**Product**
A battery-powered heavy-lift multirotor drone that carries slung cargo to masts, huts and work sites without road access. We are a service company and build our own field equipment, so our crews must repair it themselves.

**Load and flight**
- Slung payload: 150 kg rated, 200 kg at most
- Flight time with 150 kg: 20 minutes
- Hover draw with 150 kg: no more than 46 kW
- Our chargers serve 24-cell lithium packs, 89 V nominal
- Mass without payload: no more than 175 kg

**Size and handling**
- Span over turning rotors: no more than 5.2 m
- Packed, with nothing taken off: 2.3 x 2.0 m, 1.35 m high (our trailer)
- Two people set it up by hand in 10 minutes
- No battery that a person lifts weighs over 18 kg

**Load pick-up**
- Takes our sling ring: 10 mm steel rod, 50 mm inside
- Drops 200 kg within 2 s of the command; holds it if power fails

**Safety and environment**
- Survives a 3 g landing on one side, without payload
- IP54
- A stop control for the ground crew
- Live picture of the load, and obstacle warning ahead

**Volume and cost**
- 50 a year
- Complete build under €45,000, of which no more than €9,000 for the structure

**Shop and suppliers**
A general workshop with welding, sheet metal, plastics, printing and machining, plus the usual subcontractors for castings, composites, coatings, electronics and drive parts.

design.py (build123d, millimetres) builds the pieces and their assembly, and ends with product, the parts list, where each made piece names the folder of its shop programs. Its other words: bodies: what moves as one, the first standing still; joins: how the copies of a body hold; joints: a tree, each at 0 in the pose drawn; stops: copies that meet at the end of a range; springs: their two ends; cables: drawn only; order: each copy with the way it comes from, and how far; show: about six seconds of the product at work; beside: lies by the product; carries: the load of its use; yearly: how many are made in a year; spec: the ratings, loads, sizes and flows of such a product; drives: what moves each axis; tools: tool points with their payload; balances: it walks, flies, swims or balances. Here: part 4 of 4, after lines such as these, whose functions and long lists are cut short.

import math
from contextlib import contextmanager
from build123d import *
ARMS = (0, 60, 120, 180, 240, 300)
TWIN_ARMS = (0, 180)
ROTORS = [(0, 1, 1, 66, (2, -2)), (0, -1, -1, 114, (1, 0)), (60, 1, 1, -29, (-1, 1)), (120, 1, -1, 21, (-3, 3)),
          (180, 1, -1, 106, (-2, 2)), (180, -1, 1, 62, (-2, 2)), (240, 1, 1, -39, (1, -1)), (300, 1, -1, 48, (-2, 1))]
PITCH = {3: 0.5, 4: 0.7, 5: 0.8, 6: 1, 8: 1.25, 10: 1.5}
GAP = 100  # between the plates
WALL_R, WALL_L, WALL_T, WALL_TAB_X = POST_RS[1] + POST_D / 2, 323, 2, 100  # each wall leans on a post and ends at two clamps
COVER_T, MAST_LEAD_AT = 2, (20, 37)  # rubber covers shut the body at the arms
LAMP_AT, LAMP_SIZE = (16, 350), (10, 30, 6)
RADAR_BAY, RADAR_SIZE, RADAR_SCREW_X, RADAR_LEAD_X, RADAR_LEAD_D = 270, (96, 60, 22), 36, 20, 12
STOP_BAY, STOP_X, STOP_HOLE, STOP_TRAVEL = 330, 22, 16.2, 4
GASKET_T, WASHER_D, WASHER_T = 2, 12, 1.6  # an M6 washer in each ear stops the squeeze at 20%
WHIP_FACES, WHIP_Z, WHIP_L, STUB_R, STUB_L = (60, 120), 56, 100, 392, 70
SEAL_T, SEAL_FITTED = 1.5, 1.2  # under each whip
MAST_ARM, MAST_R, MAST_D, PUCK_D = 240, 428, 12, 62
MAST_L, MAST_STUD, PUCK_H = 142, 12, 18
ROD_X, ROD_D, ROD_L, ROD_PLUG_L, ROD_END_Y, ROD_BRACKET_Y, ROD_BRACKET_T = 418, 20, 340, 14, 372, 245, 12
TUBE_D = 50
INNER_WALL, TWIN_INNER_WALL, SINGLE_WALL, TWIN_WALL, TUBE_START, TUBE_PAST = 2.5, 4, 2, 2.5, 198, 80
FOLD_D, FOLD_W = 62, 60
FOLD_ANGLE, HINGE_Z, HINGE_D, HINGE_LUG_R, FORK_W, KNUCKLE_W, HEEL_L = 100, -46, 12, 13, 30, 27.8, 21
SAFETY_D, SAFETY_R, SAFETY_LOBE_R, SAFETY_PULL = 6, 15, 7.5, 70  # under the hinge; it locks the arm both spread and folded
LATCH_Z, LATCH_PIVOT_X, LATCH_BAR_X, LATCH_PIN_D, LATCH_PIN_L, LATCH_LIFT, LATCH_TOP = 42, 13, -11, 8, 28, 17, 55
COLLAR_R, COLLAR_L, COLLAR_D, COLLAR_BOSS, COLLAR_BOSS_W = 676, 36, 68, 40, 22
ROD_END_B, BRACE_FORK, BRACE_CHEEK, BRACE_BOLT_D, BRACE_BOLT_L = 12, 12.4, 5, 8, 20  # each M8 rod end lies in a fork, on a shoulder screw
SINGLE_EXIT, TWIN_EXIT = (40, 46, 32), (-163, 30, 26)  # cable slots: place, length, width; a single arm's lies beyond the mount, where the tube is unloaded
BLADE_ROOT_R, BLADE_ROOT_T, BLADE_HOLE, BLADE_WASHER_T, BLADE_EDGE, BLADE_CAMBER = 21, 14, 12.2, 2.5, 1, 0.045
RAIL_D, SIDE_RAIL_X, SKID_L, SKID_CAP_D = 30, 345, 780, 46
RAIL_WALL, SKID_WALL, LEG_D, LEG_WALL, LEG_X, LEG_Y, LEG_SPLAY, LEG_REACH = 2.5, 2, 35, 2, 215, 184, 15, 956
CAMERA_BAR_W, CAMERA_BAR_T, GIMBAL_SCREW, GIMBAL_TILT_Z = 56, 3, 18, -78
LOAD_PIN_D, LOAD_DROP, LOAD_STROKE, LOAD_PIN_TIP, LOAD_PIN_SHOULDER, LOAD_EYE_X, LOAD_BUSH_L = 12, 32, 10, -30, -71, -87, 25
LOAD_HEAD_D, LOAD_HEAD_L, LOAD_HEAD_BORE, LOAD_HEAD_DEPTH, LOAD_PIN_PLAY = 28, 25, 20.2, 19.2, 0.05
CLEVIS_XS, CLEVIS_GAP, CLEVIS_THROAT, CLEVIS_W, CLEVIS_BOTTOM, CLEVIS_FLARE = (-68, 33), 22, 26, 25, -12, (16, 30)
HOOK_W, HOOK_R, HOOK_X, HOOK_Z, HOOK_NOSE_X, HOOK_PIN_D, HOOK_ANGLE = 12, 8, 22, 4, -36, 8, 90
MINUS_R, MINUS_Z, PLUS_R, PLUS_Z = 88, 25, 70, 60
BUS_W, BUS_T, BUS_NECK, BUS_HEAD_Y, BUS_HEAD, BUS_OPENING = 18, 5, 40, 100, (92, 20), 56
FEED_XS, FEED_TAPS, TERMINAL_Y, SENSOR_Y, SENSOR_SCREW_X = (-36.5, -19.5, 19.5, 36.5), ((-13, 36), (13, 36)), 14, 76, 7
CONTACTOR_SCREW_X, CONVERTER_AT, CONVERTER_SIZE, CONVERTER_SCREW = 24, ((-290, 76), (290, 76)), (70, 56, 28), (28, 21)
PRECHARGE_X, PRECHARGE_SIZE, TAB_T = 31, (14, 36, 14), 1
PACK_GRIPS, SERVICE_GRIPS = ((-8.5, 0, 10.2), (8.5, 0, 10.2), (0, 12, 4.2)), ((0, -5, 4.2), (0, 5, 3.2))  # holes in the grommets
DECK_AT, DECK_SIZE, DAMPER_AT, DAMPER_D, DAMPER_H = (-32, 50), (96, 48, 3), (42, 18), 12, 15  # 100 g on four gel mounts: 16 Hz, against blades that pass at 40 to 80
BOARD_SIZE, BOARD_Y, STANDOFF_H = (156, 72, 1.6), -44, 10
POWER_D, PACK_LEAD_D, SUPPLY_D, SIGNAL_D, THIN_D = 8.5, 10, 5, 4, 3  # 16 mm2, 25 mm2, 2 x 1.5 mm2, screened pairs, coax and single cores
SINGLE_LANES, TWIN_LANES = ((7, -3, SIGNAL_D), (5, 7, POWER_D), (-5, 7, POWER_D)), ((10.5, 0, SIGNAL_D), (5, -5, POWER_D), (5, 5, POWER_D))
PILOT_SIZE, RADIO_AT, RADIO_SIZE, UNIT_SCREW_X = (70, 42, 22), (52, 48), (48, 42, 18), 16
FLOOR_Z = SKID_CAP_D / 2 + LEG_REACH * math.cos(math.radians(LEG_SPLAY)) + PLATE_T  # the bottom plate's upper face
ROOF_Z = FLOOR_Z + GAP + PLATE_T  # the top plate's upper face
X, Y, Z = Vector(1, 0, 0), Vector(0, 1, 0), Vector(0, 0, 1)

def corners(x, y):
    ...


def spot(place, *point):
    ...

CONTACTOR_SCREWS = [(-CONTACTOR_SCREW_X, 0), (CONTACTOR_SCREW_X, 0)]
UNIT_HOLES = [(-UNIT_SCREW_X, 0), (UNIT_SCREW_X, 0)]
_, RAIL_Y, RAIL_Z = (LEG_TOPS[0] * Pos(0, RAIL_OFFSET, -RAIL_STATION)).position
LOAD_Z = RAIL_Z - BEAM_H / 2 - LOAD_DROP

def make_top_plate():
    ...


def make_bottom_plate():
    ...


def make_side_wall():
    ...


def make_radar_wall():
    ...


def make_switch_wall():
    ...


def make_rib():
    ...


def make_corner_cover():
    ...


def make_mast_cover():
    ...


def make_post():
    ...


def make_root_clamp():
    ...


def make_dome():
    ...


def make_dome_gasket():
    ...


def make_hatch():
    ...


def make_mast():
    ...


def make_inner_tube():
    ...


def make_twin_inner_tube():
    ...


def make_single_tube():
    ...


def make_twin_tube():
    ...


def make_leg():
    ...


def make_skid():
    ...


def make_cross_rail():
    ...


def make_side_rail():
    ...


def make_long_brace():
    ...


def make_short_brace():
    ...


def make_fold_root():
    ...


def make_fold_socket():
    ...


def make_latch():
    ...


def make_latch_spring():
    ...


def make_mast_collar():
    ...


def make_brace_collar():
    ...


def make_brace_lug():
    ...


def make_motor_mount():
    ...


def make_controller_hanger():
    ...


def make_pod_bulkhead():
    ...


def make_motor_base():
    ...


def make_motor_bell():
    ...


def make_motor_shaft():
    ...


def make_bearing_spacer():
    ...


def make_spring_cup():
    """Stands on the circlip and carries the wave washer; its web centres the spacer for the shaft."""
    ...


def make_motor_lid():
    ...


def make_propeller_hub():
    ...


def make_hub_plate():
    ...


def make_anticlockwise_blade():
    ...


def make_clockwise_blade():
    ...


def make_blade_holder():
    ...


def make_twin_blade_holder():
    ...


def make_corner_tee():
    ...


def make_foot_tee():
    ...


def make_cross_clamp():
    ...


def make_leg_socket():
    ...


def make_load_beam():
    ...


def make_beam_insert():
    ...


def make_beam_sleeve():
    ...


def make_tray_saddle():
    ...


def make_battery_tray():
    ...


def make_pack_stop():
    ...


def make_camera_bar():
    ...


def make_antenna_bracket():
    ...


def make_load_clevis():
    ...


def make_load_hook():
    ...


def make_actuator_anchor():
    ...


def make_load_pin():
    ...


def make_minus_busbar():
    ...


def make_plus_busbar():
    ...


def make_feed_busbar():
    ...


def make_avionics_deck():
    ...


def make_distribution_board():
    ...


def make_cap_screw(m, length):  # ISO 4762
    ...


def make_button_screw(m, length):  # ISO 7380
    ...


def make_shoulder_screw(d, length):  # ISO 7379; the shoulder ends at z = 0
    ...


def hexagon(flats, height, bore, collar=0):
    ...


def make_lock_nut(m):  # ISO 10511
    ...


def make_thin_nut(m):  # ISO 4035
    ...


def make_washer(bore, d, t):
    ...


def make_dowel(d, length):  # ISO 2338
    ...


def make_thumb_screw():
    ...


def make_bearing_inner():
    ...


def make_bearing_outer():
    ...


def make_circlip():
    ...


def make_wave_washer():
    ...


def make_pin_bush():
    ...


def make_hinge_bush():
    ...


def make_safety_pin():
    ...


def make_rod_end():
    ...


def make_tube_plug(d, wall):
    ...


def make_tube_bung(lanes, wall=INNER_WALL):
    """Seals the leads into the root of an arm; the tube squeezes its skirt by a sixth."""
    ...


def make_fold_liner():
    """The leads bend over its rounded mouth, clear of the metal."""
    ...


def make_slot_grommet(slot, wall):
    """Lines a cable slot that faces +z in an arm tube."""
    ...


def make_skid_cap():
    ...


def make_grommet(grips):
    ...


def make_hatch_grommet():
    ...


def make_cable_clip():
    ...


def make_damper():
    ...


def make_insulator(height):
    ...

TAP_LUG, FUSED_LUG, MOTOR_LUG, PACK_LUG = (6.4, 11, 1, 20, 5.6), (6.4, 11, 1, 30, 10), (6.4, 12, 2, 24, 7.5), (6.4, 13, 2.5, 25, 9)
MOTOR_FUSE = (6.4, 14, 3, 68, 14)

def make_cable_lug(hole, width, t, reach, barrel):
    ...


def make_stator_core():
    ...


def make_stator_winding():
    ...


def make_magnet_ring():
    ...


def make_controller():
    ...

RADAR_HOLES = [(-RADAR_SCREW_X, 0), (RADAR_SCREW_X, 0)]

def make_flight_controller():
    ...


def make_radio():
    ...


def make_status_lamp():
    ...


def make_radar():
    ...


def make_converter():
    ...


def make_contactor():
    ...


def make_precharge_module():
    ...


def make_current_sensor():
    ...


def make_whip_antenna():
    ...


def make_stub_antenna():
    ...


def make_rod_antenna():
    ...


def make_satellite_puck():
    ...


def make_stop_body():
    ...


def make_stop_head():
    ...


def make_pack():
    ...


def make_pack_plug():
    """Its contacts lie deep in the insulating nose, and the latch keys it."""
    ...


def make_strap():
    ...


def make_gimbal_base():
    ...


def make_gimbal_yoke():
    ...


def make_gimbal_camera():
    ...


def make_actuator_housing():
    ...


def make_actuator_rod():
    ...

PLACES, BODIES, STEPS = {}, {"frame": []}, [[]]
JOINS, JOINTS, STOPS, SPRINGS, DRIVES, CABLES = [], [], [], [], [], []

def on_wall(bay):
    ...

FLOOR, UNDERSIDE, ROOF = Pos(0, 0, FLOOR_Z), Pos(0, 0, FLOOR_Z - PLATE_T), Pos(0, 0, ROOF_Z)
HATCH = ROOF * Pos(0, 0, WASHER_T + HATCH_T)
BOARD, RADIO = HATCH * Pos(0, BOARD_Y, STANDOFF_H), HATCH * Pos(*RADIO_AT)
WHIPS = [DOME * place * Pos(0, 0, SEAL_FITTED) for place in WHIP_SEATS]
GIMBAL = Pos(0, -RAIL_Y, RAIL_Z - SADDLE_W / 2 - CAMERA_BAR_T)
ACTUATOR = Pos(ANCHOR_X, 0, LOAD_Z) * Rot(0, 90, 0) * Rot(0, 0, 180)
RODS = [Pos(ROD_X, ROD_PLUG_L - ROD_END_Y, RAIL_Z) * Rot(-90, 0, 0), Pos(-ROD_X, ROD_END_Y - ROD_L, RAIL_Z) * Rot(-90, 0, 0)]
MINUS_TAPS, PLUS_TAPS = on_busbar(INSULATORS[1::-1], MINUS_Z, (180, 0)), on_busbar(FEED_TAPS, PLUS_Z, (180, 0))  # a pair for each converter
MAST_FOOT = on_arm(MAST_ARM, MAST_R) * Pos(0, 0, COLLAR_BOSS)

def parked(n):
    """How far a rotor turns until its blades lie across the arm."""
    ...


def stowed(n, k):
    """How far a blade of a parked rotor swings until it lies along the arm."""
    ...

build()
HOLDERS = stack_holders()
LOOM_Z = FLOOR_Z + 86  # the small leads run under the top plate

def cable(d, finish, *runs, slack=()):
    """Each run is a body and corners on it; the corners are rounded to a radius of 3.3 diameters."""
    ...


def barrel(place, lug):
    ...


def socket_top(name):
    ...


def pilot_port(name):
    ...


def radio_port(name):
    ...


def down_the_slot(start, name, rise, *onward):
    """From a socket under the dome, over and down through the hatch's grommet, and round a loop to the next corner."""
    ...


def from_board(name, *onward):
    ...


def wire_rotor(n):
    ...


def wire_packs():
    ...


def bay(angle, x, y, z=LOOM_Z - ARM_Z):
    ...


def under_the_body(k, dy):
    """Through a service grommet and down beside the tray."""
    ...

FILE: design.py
def wire_avionics():
    for k, (x, y) in enumerate(CONVERTER_AT):
        side = math.copysign(1, x)
        face = x - side * CONVERTER_SIZE[0] / 2

        def arrival(dy, z):
            return [(side * 175, y - 26 + dy, FLOOR_Z + z), (face - side * 16, y - 12 + dy, FLOOR_Z + z), (face, y - 12 + dy, FLOOR_Z + z)]

        for place, lug, run, colour, z in ((MINUS_TAPS[k], TAP_LUG, 12, "black", 6), (PLUS_TAPS[k], FUSED_LUG, 58, "red", 12)):
            cable(THIN_D, colour, ("frame", barrel(place, lug), barrel(place * Pos(run, 0), lug), (side * 135, 42, FLOOR_Z + z + 2), *arrival(0, z)))
        cable(SUPPLY_D, "grey", ("frame", *from_board(f"supply {k + 1}", (side * 115, 40, LOOM_Z)), *arrival(10, 12)))
    for name, wall, x, inside in (("stop", STOP_BAY, STOP_X, 28), ("radar", RADAR_BAY, RADAR_LEAD_X, 8)):
        cable(SIGNAL_D, "grey", ("frame", *from_board(name, bay(wall, 120, x), bay(wall, 180, x)), bay(wall, 290, x, 0), spot(on_wall(wall), x, 0, WALL_T - inside)))
    cable(SIGNAL_D, "grey", ("frame", *from_board("coil", (57, 0, LOOM_Z)), spot(FLOOR, 57, 0, 42), spot(FLOOR, 43, 0, 42)))
    module = FLOOR * Pos(PRECHARGE_X, -PRECHARGE_SIZE[1] / 2, PLUS_Z + BUS_T + 8)
    cable(THIN_D, "grey", ("frame", *from_board("precharge", (PRECHARGE_X, -60, LOOM_Z)), spot(module, 0, -14, 0), module.position))
    cable(THIN_D, "grey", ("frame", *from_board("sensor", (0, SENSOR_Y, LOOM_Z)), spot(FLOOR, 0, SENSOR_Y, PLUS_Z + BUS_T + 7)))
    drop = under_the_body(0, -5)
    cable(SIGNAL_D, "black", ("frame", *from_board("camera", *drop), (*drop[-1][:2], RAIL_Z), (drop[-1][0], 75 - RAIL_Y, RAIL_Z), spot(GIMBAL, 0, 75, -20), spot(GIMBAL, 0, 27, -20)))
    drop, gland = under_the_body(1, 5), spot(ACTUATOR, -34, 0, 3)
    cable(SIGNAL_D, "black", ("frame", *from_board("release", *drop), (*drop[-1][:2], RAIL_Z), (gland.X - 35, drop[-1][1], RAIL_Z), (gland.X - 35, drop[-1][1], gland.Z), gland - X * 35, gland))
    y, z = MAST_LEAD_AT
    cable(SIGNAL_D, "black", ("frame", *down_the_slot(pilot_port("puck"), "puck", 14, bay(MAST_ARM, 150, y, z), bay(MAST_ARM, MAST_R, y, z)), spot(MAST_FOOT, 0, y, MAST_L)))
    cable(THIN_D, "black", ("frame", *down_the_slot(pilot_port("lamp"), "lamp", 18, (LAMP_AT[0], 120, LOOM_Z), (*LAMP_AT, LOOM_Z)), (*LAMP_AT, ROOF_Z)))
    links = [(socket_top(name), pilot_port(name), d) for name, d in (("pilot 1", SIGNAL_D), ("pilot 2", SIGNAL_D), ("power 1", THIN_D), ("power 2", THIN_D))]
    links += [(pilot_port("link"), radio_port("link"), THIN_D)] + [(socket_top(name), radio_port(name), THIN_D) for name in ("video", "radio")]
    for k, (a, b, d) in enumerate(links):
        level = HATCH.position.Z + 48 + 3 * (k % 4)
        cable(d, "grey", ("frame", a, (a.X, a.Y, level), (b.X, b.Y, level), b))

def wire_antennas():
    ports = [spot(RADIO, 7 * (k - 2.5), -8, RADIO_SIZE[2] + 4) for k in range(6)]
    for k, (turn, rod, whip) in enumerate(zip(TWIN_ARMS, RODS, WHIPS)):
        drop, side, plug = under_the_body(k, 5 - 10 * k), 1 - 2 * k, rod * Pos(0, 0, -ROD_PLUG_L)
        round_the_end = [(385, -270, RAIL_Z + 36), spot(plug, 22, -30, 42), spot(plug, 22, 0, -12), spot(plug, 0, 0, -12)] if side > 0 else [spot(plug, 0, 0, -30)]
        cable(THIN_D, "black", ("frame", *down_the_slot(ports[2 - 2 * k], f"antenna {2 - 2 * k}", 11, *drop), (*drop[-1][:2], RAIL_Z + 36), (side * 385, drop[-1][1], RAIL_Z + 36),
                                *round_the_end, plug.position))
        cable(THIN_D, "black", ("frame", *down_the_slot(ports[3 - 2 * k], f"antenna {3 - 2 * k}", 11, bay(turn, 150, 20)), bay(turn, STUB_R, 20, 34), bay(turn, STUB_R, 0, 34), bay(turn, STUB_R, 0, GAP / 2 - 5)))
        port, top = ports[5 - k], 70 + 8 * k  # a loop lets the dome be lifted 200 mm
        cable(THIN_D, "black", ("frame", port, spot(HATCH, port.X, port.Y, top), spot(HATCH, 50, -44, top), spot(HATCH, 20 * side, -44, top), spot(HATCH, 15 * side, 26, 62),
                                spot(whip, 0, 0, -24), spot(whip, 0, 0, -9)))


for number in range(1, len(ROTORS) + 1):
    wire_rotor(number)
wire_packs()
wire_avionics()
wire_antennas()

if __name__ == "__main__":
    def copies(name, piece):
        return [place * piece for place in PLACES[name]]

    assembly = Compound(children=[
        *copies("Top plate", make_top_plate()),  # Top plate
        *copies("Bottom plate", make_bottom_plate()),  # Bottom plate
        *copies("Side wall", make_side_wall()),  # Side wall
        *copies("Radar wall", make_radar_wall()),  # Radar wall
        *copies("Switch wall", make_switch_wall()),  # Switch wall
        *copies("Rib", make_rib()),  # Rib
        *copies("Corner cover", make_corner_cover()),  # Corner cover
        *copies("Mast cover", make_mast_cover()),  # Mast cover
        *copies("Post", make_post()),  # Post
        *copies("Root clamp", make_root_clamp()),  # Root clamp
        *copies("Dome", make_dome()),  # Dome
        *copies("Dome gasket", make_dome_gasket()),  # Dome gasket
        *copies("Hatch", make_hatch()),  # Hatch
        *copies("Mast", make_mast()),  # Mast
        *copies("Avionics deck", make_avionics_deck()),  # Avionics deck
        *copies("Distribution board", make_distribution_board()),  # Distribution board
        *copies("Minus busbar", make_minus_busbar()),  # Minus busbar
        *copies("Plus busbar", make_plus_busbar()),  # Plus busbar
        *copies("Feed busbar", make_feed_busbar()),  # Feed busbar
        *copies("Inner tube", make_inner_tube()),  # Inner tube
        *copies("Twin inner tube", make_twin_inner_tube()),  # Twin inner tube
        *copies("Single tube", make_single_tube()),  # Single tube
        *copies("Twin tube", make_twin_tube()),  # Twin tube
        *copies("Fold root", make_fold_root()),  # Fold root
        *copies("Fold socket", make_fold_socket()),  # Fold socket
        *copies("Latch", make_latch()),  # Latch
        *copies("Latch spring", make_latch_spring()),  # Latch spring
        *copies("Brace collar", make_brace_collar()),  # Brace collar
        *copies("Mast collar", make_mast_collar()),  # Mast collar
        *copies("Long brace", make_long_brace()),  # Long brace
        *copies("Short brace", make_short_brace()),  # Short brace
        *copies("Brace lug", make_brace_lug()),  # Brace lug
        *copies("Motor mount", make_motor_mount()),  # Motor mount
        *copies("Controller hanger", make_controller_hanger()),  # Controller hanger
        *copies("Pod bulkhead", make_pod_bulkhead()),  # Pod bulkhead
        *copies("Motor base", make_motor_base()),  # Motor base
        *copies("Motor bell", make_motor_bell()),  # Motor bell
        *copies("Motor shaft", make_motor_shaft()),  # Motor shaft
        *copies("Bearing spacer", make_bearing_spacer()),  # Bearing spacer
        *copies("Spring cup", make_spring_cup()),  # Spring cup
        *copies("Motor lid", make_motor_lid()),  # Motor lid
        *copies("Propeller hub", make_propeller_hub()),  # Propeller hub
        *copies("Hub plate", make_hub_plate()),  # Hub plate
        *copies("Anticlockwise blade", make_anticlockwise_blade()),  # Anticlockwise blade
        *copies("Clockwise blade", make_clockwise_blade()),  # Clockwise blade
        *copies("Blade holder", make_blade_holder()),  # Blade holder
        *copies("Twin blade holder", make_twin_blade_holder()),  # Twin blade holder
        *copies("Leg", make_leg()),  # Leg
        *copies("Leg socket", make_leg_socket()),  # Leg socket
        *copies("Cross clamp", make_cross_clamp()),  # Cross clamp
        *copies("Foot tee", make_foot_tee()),  # Foot tee
        *copies("Skid", make_skid()),  # Skid
        *copies("Cross rail", make_cross_rail()),  # Cross rail
        *copies("Side rail", make_side_rail()),  # Side rail
        *copies("Corner tee", make_corner_tee()),  # Corner tee
        *copies("Load beam", make_load_beam()),  # Load beam
        *copies("Beam insert", make_beam_insert()),  # Beam insert
        *copies("Beam sleeve", make_beam_sleeve()),  # Beam sleeve
        *copies("Tray saddle", make_tray_saddle()),  # Tray saddle
        *copies("Battery tray", make_battery_tray()),  # Battery tray
        *copies("Pack stop", make_pack_stop()),  # Pack stop
        *copies("Camera bar", make_camera_bar()),  # Camera bar
        *copies("Antenna bracket", make_antenna_bracket()),  # Antenna bracket
        *copies("Load clevis", make_load_clevis()),  # Load clevis
        *copies("Actuator anchor", make_actuator_anchor()),  # Actuator anchor
        *copies("Load pin", make_load_pin()),  # Load pin
        *copies("Load hook", make_load_hook()),  # Load hook
        *copies("Stator core", make_stator_core()),  # Stator core
        *copies("Stator winding", make_stator_winding()),  # Stator winding
        *copies("Magnet ring", make_magnet_ring()),  # Magnet ring
        *copies("Bearing inner ring", make_bearing_inner()),  # Bearing inner ring
        *copies("Bearing outer ring", make_bearing_outer()),  # Bearing outer ring
        *copies("Circlip", make_circlip()),  # Circlip
        *copies("Wave washer", make_wave_washer()),  # Wave washer
        *copies("Motor controller", make_controller()),  # Motor controller
        *copies("Flight controller", make_flight_controller()),  # Flight controller
        *copies("Radio", make_radio()),  # Radio
        *copies("Radar", make_radar()),  # Radar
        *copies("Status lamp", make_status_lamp()),  # Status lamp
        *copies("Converter", make_converter()),  # Converter
        *copies("Contactor", make_contactor()),  # Contactor
        *copies("Precharge module", make_precharge_module()),  # Precharge module
        *copies("Current sensor", make_current_sensor()),  # Current sensor
        *copies("Whip antenna", make_whip_antenna()),  # Whip antenna
        *copies("Stub antenna", make_stub_antenna()),  # Stub antenna
        *copies("Rod antenna", make_rod_antenna()),  # Rod antenna
        *copies("Satellite puck", make_satellite_puck()),  # Satellite puck
        *copies("Stop button", make_stop_body()),  # Stop button
        *copies("Stop button head", make_stop_head()),  # Stop button head
        *copies("Stop button nut", make_washer(16, 20, 4)),  # Stop button nut
        *copies("Battery pack", make_pack()),  # Battery pack
        *copies("Pack plug", make_pack_plug()),  # Pack plug
        *copies("Strap", make_strap()),  # Strap
        *copies("Gimbal base", make_gimbal_base()),  # Gimbal base
        *copies("Gimbal yoke", make_gimbal_yoke()),  # Gimbal yoke
        *copies("Gimbal camera", make_gimbal_camera()),  # Gimbal camera
        *copies("Actuator housing", make_actuator_housing()),  # Actuator housing
        *copies("Actuator rod", make_actuator_rod()),  # Actuator rod
        *copies("Low insulator", make_insulator(MINUS_Z)),  # Low insulator
        *copies("Tall insulator", make_insulator(PLUS_Z)),  # Tall insulator
        *copies("Converter lug", make_cable_lug(*TAP_LUG)),  # Converter lug
        *copies("Fused lug", make_cable_lug(*FUSED_LUG)),  # Fused lug
        *copies("Motor lug", make_cable_lug(*MOTOR_LUG)),  # Motor lug
        *copies("Motor fuse", make_cable_lug(*MOTOR_FUSE)),  # Motor fuse
        *copies("Pack lug", make_cable_lug(*PACK_LUG)),  # Pack lug
        *copies("Pack grommet", make_grommet(PACK_GRIPS)),  # Pack grommet
        *copies("Service grommet", make_grommet(SERVICE_GRIPS)),  # Service grommet
        *copies("Hatch grommet", make_hatch_grommet()),  # Hatch grommet
        *copies("Whip seal", make_washer(6, 12, SEAL_T)),  # Whip seal
        *copies("Cable clip", make_cable_clip()),  # Cable clip
        *copies("Damper", make_damper()),  # Damper
        *copies("Standoff", hexagon(5.5, STANDOFF_H, 3)),  # Standoff
        *copies("Skid cap", make_skid_cap()),  # Skid cap
        *copies("Single tube plug", make_tube_plug(TUBE_D, SINGLE_WALL)),  # Single tube plug
        *copies("Twin tube plug", make_tube_plug(TUBE_D, TWIN_WALL)),  # Twin tube plug
        *copies("Rail plug", make_tube_plug(RAIL_D, RAIL_WALL)),  # Rail plug
        *copies("Single tube bung", make_tube_bung(SINGLE_LANES)),  # Single tube bung
        *copies("Twin tube bung", make_tube_bung([(k * y, k * z, d) for y, z, d in TWIN_LANES for k in (1, -1)], TWIN_INNER_WALL)),  # Twin tube bung
        *copies("Fold liner", make_fold_liner()),  # Fold liner
        *copies("Single slot grommet", make_slot_grommet(SINGLE_EXIT, SINGLE_WALL)),  # Single slot grommet
        *copies("Twin slot grommet", make_slot_grommet(TWIN_EXIT, TWIN_WALL)),  # Twin slot grommet
        *copies("Rod end", make_rod_end()),  # Rod end
        *copies("Hinge bush", make_hinge_bush()),  # Hinge bush
        *copies("Pin bush", make_pin_bush()),  # Pin bush
        *copies("Hinge pin", make_shoulder_screw(HINGE_D, FOLD_W)),  # Hinge pin
        *copies("Blade bolt", make_shoulder_screw(12, 30)),  # Blade bolt
        *copies("Brace bolt", make_shoulder_screw(BRACE_BOLT_D, BRACE_BOLT_L)),  # Brace bolt
        *copies("Hook pivot", make_shoulder_screw(HOOK_PIN_D, CLEVIS_W)),  # Hook pivot
        *copies("Blade washer", make_washer(13, 24, BLADE_WASHER_T)),  # Blade washer
        *copies("Large washer M8", make_washer(8.4, 24, 2)),  # Large washer M8
        *copies("Washer M6", make_washer(6.4, WASHER_D, WASHER_T)),  # Washer M6
        *copies("Safety pin", make_safety_pin()),  # Safety pin
        *copies("Thumb screw", make_thumb_screw()),  # Thumb screw
        *copies("Dowel 6x28", make_dowel(6, LOAD_HEAD_D)),  # Dowel 6x28
        *copies("Dowel 8x28", make_dowel(LATCH_PIN_D, LATCH_PIN_L)),  # Dowel 8x28
        *copies("Button screw M3x6", make_button_screw(3, 6)),  # Button screw M3x6
        *copies("Button screw M4x8", make_button_screw(4, 8)),  # Button screw M4x8
        *copies("Button screw M5x8", make_button_screw(5, 8)),  # Button screw M5x8
        *copies("Button screw M5x16", make_button_screw(5, 16)),  # Button screw M5x16
        *copies("Button screw M5x20", make_button_screw(5, 20)),  # Button screw M5x20
        *copies("Button screw M8x16", make_button_screw(8, 16)),  # Button screw M8x16
        *copies("Lock nut M4", make_lock_nut(4)),  # Lock nut M4
        *copies("Lock nut M5", make_lock_nut(5)),  # Lock nut M5
        *copies("Lock nut M6", make_lock_nut(6)),  # Lock nut M6
        *copies("Lock nut M8", make_lock_nut(8)),  # Lock nut M8
        *copies("Lock nut M10", make_lock_nut(10)),  # Lock nut M10
        *copies("Screw M3x6", make_cap_screw(3, 6)),  # Screw M3x6
        *copies("Screw M3x8", make_cap_screw(3, 8)),  # Screw M3x8
        *copies("Screw M3x12", make_cap_screw(3, 12)),  # Screw M3x12
        *copies("Screw M4x10", make_cap_screw(4, 10)),  # Screw M4x10
        *copies("Screw M4x35", make_cap_screw(4, 35)),  # Screw M4x35
        *copies("Screw M5x10", make_cap_screw(5, 10)),  # Screw M5x10
        *copies("Screw M5x12", make_cap_screw(5, 12)),  # Screw M5x12
        *copies("Screw M5x20", make_cap_screw(5, 20)),  # Screw M5x20
        *copies("Screw M5x45", make_cap_screw(5, 45)),  # Screw M5x45
        *copies("Screw M5x50", make_cap_screw(5, 50)),  # Screw M5x50
        *copies("Screw M5x55", make_cap_screw(5, 55)),  # Screw M5x55
        *copies("Screw M5x60", make_cap_screw(5, 60)),  # Screw M5x60
        *copies("Screw M6x10", make_cap_screw(6, 10)),  # Screw M6x10
        *copies("Screw M6x12", make_cap_screw(6, 12)),  # Screw M6x12
        *copies("Screw M6x16", make_cap_screw(6, 16)),  # Screw M6x16
        *copies("Screw M6x25", make_cap_screw(6, 25)),  # Screw M6x25
        *copies("Screw M6x35", make_cap_screw(6, 35)),  # Screw M6x35
        *copies("Screw M6x45", make_cap_screw(6, 45)),  # Screw M6x45
        *copies("Screw M6x65", make_cap_screw(6, 65)),  # Screw M6x65
        *copies("Screw M8x16", make_cap_screw(8, 16)),  # Screw M8x16
        *copies("Screw M8x65", make_cap_screw(8, 65)),  # Screw M8x65
        *copies("Thin nut M6", make_thin_nut(6)),  # Thin nut M6
        *copies("Thin nut M8", make_thin_nut(8)),  # Thin nut M8
    ])


def made(material, finish, *names, **more):
    return {name: {"folder": name.lower().replace(" ", "_"), "material": material, "finish": finish, **more} for name in names}


def bought(what, material, finish, grams, *threads, **more):
    return {"bought": what, "material": material, "finish": finish, "grams": grams, **({"threads": list(threads)} if threads else {}), **more}


def thread(male, d, z0, z1, at=(0, 0), pitch=None):
    return {"male": male, "d": d, "pitch": pitch or PITCH[d], "from": [*at, z0], "to": [*at, z1]}


def each_arm(name, value):
    return {f"{name} {k}": value for k in range(1, len(ARMS) + 1)}


STANDARDS = {"Screw": "ISO4762", "Button screw": "ISO7380", "Lock nut": "ISO10511", "Thin nut": "ISO4035", "Washer": "ISO7089", "Dowel": "ISO2338"}
FASTENERS = {name: {"bought": f"{STANDARDS[kind]} {size}", "finish": "stainless steel"}
             for name in PLACES for kind, _, size in [name.rpartition(" ")] if kind in STANDARDS}
BLACK = "black anodised"
STATOR = "frameless outrunner motor kit, stator 145 x 30, 36 slots, 42 poles, 89 V, 32 rpm/V, 35 N m, 70 N m peak"
GIMBAL_UNIT = "gimbal camera 1080p with two brushless servo motors, encoders and slip ring, 12 V 8 W"
LINEAR_ACTUATOR = "self-locking linear actuator with end switches and manual override, 12 V 3 A, 1500 N, 10 mm stroke"
STOP_BUTTON = "latching emergency stop switch, 16 mm bush, one break and one make contact, 3 A"
BLADE = "folding propeller blade for a 1510 mm rotor, carbon and epoxy with a bonded steel eye bush, 20 kN proof load, "
SPIN = 1440

product = {
    "name": "Heavy-lift cargo hexacopter",
    "yearly": 50,
    "pieces": {
        **made("phenolic laminate", "#1c1c1e plastic", "Top plate", "Bottom plate", "Side wall", "Radar wall", "Switch wall", "Rib", "Avionics deck", "Camera bar"),
        **made("aluminium 7075-T6", BLACK, "Inner tube", "Twin inner tube", "Single tube", "Twin tube", "Long brace", "Short brace", "Latch", "Motor mount", "Propeller hub", "Hub plate",
               "Leg", "Load clevis"),
        **made("aluminium 7075-T6", "aluminium", "Fold root", "Fold socket"),
        **made("aluminium 6061-T6", BLACK, "Root clamp", "Brace lug", "Controller hanger", "Pod bulkhead", "Motor base", "Motor bell", "Motor lid",
               "Brace collar", "Hatch", "Leg socket", "Cross clamp", "Foot tee", "Cross rail", "Corner tee", "Load beam", "Beam insert", "Tray saddle", "Actuator anchor"),
        **made("aluminium 6061-T6", BLACK, "Mast collar", threads=[{"male": False, "d": 8, "pitch": PITCH[8], "from": [0, COLLAR_BOSS, 0], "to": [0, TUBE_D / 2, 0]}]),
        **made("aluminium 7075-T6", BLACK, "Mast", threads=[thread(True, 8, -3, -MAST_STUD), thread(True, 8, MAST_L + 3, MAST_L + MAST_STUD)]),
        **made("aluminium 6061-T6", "aluminium", "Side rail", "Antenna bracket", "Bearing spacer", "Spring cup", "Beam sleeve"),
        **made("aluminium 6061-T6", "grey anodised", "Skid"),
        **made("aluminium 6061-T6", "red anodised", "Post"),
        **made("aluminium 5052-H32", BLACK, "Battery tray", "Pack stop"),
        **made("alloy steel 42CrMo4", "nickel", "Motor shaft"),
        **made("stainless steel 420", "stainless steel", "Load pin", "Load hook"),
        **made("stainless spring steel 301", "stainless steel", "Latch spring"),
        **made("copper", "tin", "Minus busbar", "Plus busbar", "Feed busbar"),
        **made("foam", "dark grey foam", "Blade holder", "Twin blade holder"),
        **made("ASA", "#0a6fe0 plastic", "Dome"),
        **made("rubber EPDM", "black rubber", "Dome gasket", "Corner cover", "Mast cover"),
        **made("FR4", "green", "Distribution board"),
        **FASTENERS,
        "Anticlockwise blade": bought(BLADE + "anticlockwise", "carbon fibre and epoxy", "#141416 plastic", 270),
        "Clockwise blade": bought(BLADE + "clockwise", "carbon fibre and epoxy", "#141416 plastic", 270),
        "Stator core": bought(STATOR, "electrical steel", "steel", 1150),
        "Stator winding": bought(STATOR, "copper", "copper", 600),
        "Magnet ring": bought(STATOR, "steel and neodymium", "black paint", 750),
        "Bearing inner ring": {"bought": "BEARING 6004"},
        "Bearing outer ring": {"bought": "BEARING 6004"},
        "Circlip": bought("bore circlip DIN 472 42 x 1.75, groove 44.5 x 1.85", "spring steel", "blackened spring steel", 5.4),
        "Wave washer": bought("wave spring washer for bearing 6004, 41.6 x 35 x 0.5, 3 high when free, 75 N at 1.8", "spring steel", "blackened spring steel", 1.6, flexible=True),
        "Motor controller": bought("potted field-oriented motor controller for 24S, 130 V, 150 A, 250 A peak, isolated throttle input and CAN telemetry, with sealed bullet sockets", "aluminium", BLACK, 700),
        "Flight controller": bought("flight controller with triple inertial unit and two power inputs, 5 V 2.5 W", "aluminium", "dark grey paint", 75, *[thread(False, 3, 0, 7, at) for at in UNIT_HOLES]),
        "Radio": bought("data and video radio, 12 V 12 W, cooled through its base, with Ethernet, two kill outputs and six antenna ports", "aluminium", "aluminium", 70, *[thread(False, 3, 0, 7, at) for at in UNIT_HOLES]),
        "Radar": bought("obstacle radar 77 GHz, 12 V 3 W", "plastic", "black plastic", 110, *[thread(False, 4, 0, 8, at) for at in RADAR_HOLES]),
        "Status lamp": bought("potted LED status lamp, 5 V 0.5 W", "plastic", "white plastic", 2),
        "Converter": bought("potted converter, 60 to 120 V in, 12 V 10 A out, short-circuit proof", "aluminium", "aluminium", 150,
                            *[thread(False, 4, 0, 8, at) for at in corners(*CONVERTER_SCREW)[:2]]),
        "Contactor": bought("sealed latching contactor 900 V dc, 800 A, 930 A for 20 min, 2000 A for 20 s, two pulse coils 12 V 1.5 A with cut-off", "plastic and copper", "black plastic", 600,
                            *[thread(False, 5, 0, 10, at) for at in CONTACTOR_SCREWS], *[thread(False, 8, PLUS_Z, PLUS_Z - 13, (0, y)) for y in (TERMINAL_Y, -TERMINAL_Y)]),
        "Precharge module": bought("precharge module with M8 ring tabs: relay 12 V 0.4 W in series with a PTC resistor 47 ohm, 150 V", "plastic and copper", "white plastic", 22),
        "Current sensor": bought("Hall current sensor for a busbar, 2000 A, 5 V, CAN", "plastic", "blue plastic", 6),
        "Whip antenna": bought("whip antenna 100 mm, bulkhead mount", "plastic", "black plastic", 12, thread(True, 6, 0, -9)),
        "Whip seal": bought("flat sealing washer 6 x 12 x 1.5, EPDM", "rubber EPDM", "black rubber", 0.15),
        "Stub antenna": bought("stub antenna 70 mm, bulkhead mount with O-ring", "plastic", "black plastic", 18, thread(True, 6, 0, -9)),
        "Rod antenna": bought("glass-fibre rod antenna 20 x 340", "glass fibre", "white plastic", 90),
        "Satellite puck": bought("satellite receiver with compass, 5 V 1 W, M8 mount", "plastic", "white plastic", 50, thread(False, 8, 0, MAST_STUD + 1)),
        "Stop button": bought(STOP_BUTTON, "PA6", "black plastic", 10, thread(True, 16, -0.5, -9.5, pitch=1)),
        "Stop button head": bought(STOP_BUTTON, "PA6", "#6e1010 plastic", 6),
        "Stop button nut": bought("fixing ring M16 x 1", "PA6", "grey plastic", 1.5, thread(False, 16, 0, 4, pitch=1)),
        "Battery pack": bought("lithium battery pack 24S, 89 V 57 Ah, with protection board, thermistor, isolated CAN telemetry, 400 A fuse (500 A for 2 min) and anti-spark socket", "cells in a case", "dark grey plastic", 17700),
        "Pack plug": bought("touch-proof keyed battery plug with latch and data contacts, 300 A, 500 A for 30 s", "plastic and copper", "black plastic", 70),
        "Strap": bought("webbing strap 25 mm with cam buckle", "polyester webbing", "black fabric", 55, flexible=True),
        "Gimbal base": bought(GIMBAL_UNIT, "aluminium", "black paint", 110, *[thread(False, 4, 0, -7, at) for at in corners(GIMBAL_SCREW, GIMBAL_SCREW)]),
        "Gimbal yoke": bought(GIMBAL_UNIT, "aluminium", "black paint", 110),
        "Gimbal camera": bought(GIMBAL_UNIT, "aluminium", "dark grey paint", 160),
        "Actuator housing": bought(LINEAR_ACTUATOR, "aluminium and zinc", "aluminium", 600),
        "Actuator rod": bought(LINEAR_ACTUATOR, "stainless steel", "chrome", 150),
        **{name: bought(f"busbar insulator 16 x {h}, M6", "glass-filled polyester", "red plastic", h / 2, thread(False, 6, 0, 9), thread(False, 6, h, h - 9))
           for name, h in (("Low insulator", MINUS_Z), ("Tall insulator", PLUS_Z))},
        "Converter lug": bought("insulated crimp ring lug 1.5 mm2 for M6", "copper", "tin", 2),
        "Fused lug": bought("M6 ring lug with in-line fuse holder, 5 x 20 fuse, 5 A 125 V dc", "copper and plastic", "black plastic", 6),
        "Motor lug": bought("crimp cable lug 16 mm2 for M6", "copper", "tin", 6),
        "Motor fuse": bought("cable limiter: fuse 160 A (320 A for 30 s), 150 V dc, with an M6 palm and a crimp barrel for 16 mm2", "copper and ceramic", "white plastic", 45),
        "Pack lug": bought("crimp cable lug 25 mm2 for M6", "copper", "tin", 10),
        "Pack grommet": bought("split strain-relief grommet for a 40 mm hole, 4 mm panel, two cables of 10 and one of 4", "rubber", "black rubber", 13),
        "Service grommet": bought("split strain-relief grommet for a 40 mm hole, 4 mm panel, cables of 4 and 3", "rubber", "black rubber", 14),
        "Hatch grommet": bought("split sealing cable entry for a slot of 140 x 24, 2 mm panel, 27 cables of 3 to 5", "rubber", "black rubber", 18),
        "Cable clip": bought("self-adhesive stand-off clip for a 4 mm cable", "PA6", "black plastic", 0.8),
        "Damper": bought("silicone gel mount 12 x 15 M4, 0.25 N/mm, stud 10 mm and tapped hole", "silicone and steel", "blue rubber", 4, thread(True, 4, 0, -10), thread(False, 4, DAMPER_H, DAMPER_H - 6)),
        "Standoff": bought("brass board spacer M3, 10 long, tapped through", "brass", "brass", 1.6, thread(False, 3, 0, STANDOFF_H)),
        "Skid cap": bought("rubber cap over tube dia. 30", "rubber", "dark grey rubber", 45),
        "Single tube plug": bought("tube end plug for tube dia. 50 x 2", "rubber", "black rubber", 12),
        "Rail plug": bought("tube end plug for tube dia. 30 x 2.5", "rubber", "black rubber", 5),
        "Single slot grommet": bought("oval grommet for a slot of 46 x 32", "rubber", "black rubber", 1.5),
        "Twin slot grommet": bought("oval grommet for a slot of 30 x 26", "rubber", "black rubber", 1.5),
        "Twin tube plug": bought("tube end plug for tube dia. 50 x 2.5", "rubber", "black rubber", 12),
        "Single tube bung": bought("split sealing bung for tube dia. 50 x 2.5, two cables of 8.5 and one of 4", "rubber", "black rubber", 10),
        "Twin tube bung": bought("split sealing bung for tube dia. 50 x 4, four cables of 8.5 and two of 4", "rubber", "black rubber", 9),
        "Fold liner": bought("cable bushing with a rounded mouth for a 42 mm hole, 8 mm wall", "rubber", "black rubber", 4),
        "Rod end": bought("lined rod end bearing with M8 stud, 10 kN", "zinc steel", "blackened steel", 32, thread(True, 8, -42, -17)),
        "Hinge bush": bought("flanged composite bush 12 x 14 x 12, flange 20", "mild steel strip with sintered bronze and PTFE lining", "tin-plated steel", 4.9),
        "Pin bush": bought("wrapped composite bush 12 x 14 x 25", "mild steel strip with sintered bronze and PTFE lining", "tin-plated steel", 7.5),
        "Hinge pin": bought("shoulder screw 12 x 60, M10, ISO 7379, 12.9, zinc flake", "alloy steel 12.9", "zinc steel", 76, thread(True, 10, -3, -16)),
        "Blade bolt": bought("shoulder screw 12 x 30, M10, ISO 7379, 12.9, zinc flake", "alloy steel 12.9", "zinc steel", 49, thread(True, 10, -3, -16)),
        "Brace bolt": bought("shoulder screw 8 x 20, M6, ISO 7379, 12.9, zinc flake", "alloy steel 12.9", "zinc steel", 15, thread(True, 6, -3, -11)),
        "Hook pivot": bought("shoulder screw 8 x 25, M6, ISO 7379, 12.9, zinc flake", "alloy steel 12.9", "zinc steel", 17, thread(True, 6, -3, -11)),
        "Blade washer": {"bought": "NYLON M12"},
        "Large washer M8": bought("large or penny washer ISO7093 M8, 24 x 2, zinc steel", "zinc steel", "zinc steel", 6.2),
        "Safety pin": bought("detent pin 6 x 60 with ring, stainless, 18 kN double shear", "stainless steel 304", "stainless steel", 19),
        "Thumb screw": bought("knurled thumb screw M5 x 10, with collar, head 20 x 11.5", "stainless steel", "stainless steel", 16, thread(True, 5, 0, -10)),
    },
    "bodies": BODIES,
    "joins": JOINS,
    "joints": JOINTS,
    "stops": STOPS,
    "springs": SPRINGS,
    "drives": DRIVES,
    "tools": [{"on": "Load hook-1", "at": [0, 0, round(LOAD_Z, 1)], "payload_kg": 150}],
    "carries": [{"on": ["Load hook-1"], "newtons": 2000}],
    "balances": True,
    "beside": HOLDERS,
    # Rails
    #   89 V (101 V charged), 630 A in hover with 150 kg, 780 A with 200 kg, 1,400 A for seconds: four fused packs, a pair of 25 mm2 leads each,
    #       to the feed and minus busbars. Each pack reports its voltage, charge and temperature by its data lead, on CAN 2
    #   89 V switched: feed busbar, current sensor, contactor, plus busbar; a 160 A fuse and a pair of 16 mm2 leads to each controller (180 A peak),
    #       three phase leads on to its stator, and a lead for throttle and CAN 2 (speed, voltage, temperature) from the board. No encoder and no brake
    #   12 V 10 A, twice: each converter has its own 5 A fuse and lugs on the busbars. Diodes on the board join both to the flight rail, which feeds,
    #       each behind its own fuse, the radio (1 A), the coils (1.5 A pulses) and two 5 V regulators for the flight controller's two inputs
    #   12 V payload, from converter 2, each behind its own fuse: camera 0.7 A, radar 0.3 A, release actuator 3 A through the board's relays.
    #       A change-over relay, with its coil on the flight rail, lets the pilot move the actuator to converter 1; it never joins the two
    #   5 V: flight controller, with the satellite puck and the lamp on its ports; current sensor. Camera, radar and sensor are on CAN 1,
    #       and the camera's Ethernet pairs cross the board to the radio
    #   The contactor latches: a lost supply, plug or output leaves the motors on. The flight controller closes the precharge relay, then pulses the closing coil
    #   The stop button, for the ground crew, pulses the opening coil, takes the supply from the closing coil and the precharge relay, and is read
    #       by the flight controller; released, it starts nothing. While the rotors turn, the radio's two kill outputs together open the contactor,
    #       for the pilot or, only on the ground, for the crew's hand-held sender
    "cables": CABLES,
    "order": STEPS[0],
    "show": [{"move": {**{f"rotor {n}": SPIN for n in range(1, 9)}, "camera pan": 180, "camera tilt": -80, "load release": LOAD_STROKE}, "seconds": 2, "steady": True},
             {"move": {**{f"rotor {n}": 2 * SPIN + parked(n) for n in range(1, 9)}, "camera pan": 0, "camera tilt": 0, "load hook": HOOK_ANGLE}, "seconds": 1.5},
             {"move": {**{f"blade {n}{'ab'[k]}": stowed(n, k) for n in range(1, 9) for k in (0, 1)}, **each_arm("safety pin", SAFETY_PULL)}, "seconds": 1},
             {"move": each_arm("latch", LATCH_LIFT), "seconds": 0.4},
             {"move": each_arm("fold", FOLD_ANGLE), "seconds": 1.4},
             {"move": {**each_arm("latch", 0), **each_arm("safety pin", 0)}, "seconds": 0.6}],
    # Dome and hatch lie on gaskets, covers and bungs shut the arms, and the controllers and windings are potted. The body's seams and the
    # gaps round its screw heads are filled with sealant, which is not drawn
    "spec": {"grams": 165000, "volts": 89, "watts": 46000, "run_hours": 0.33, "ip": 54},
}
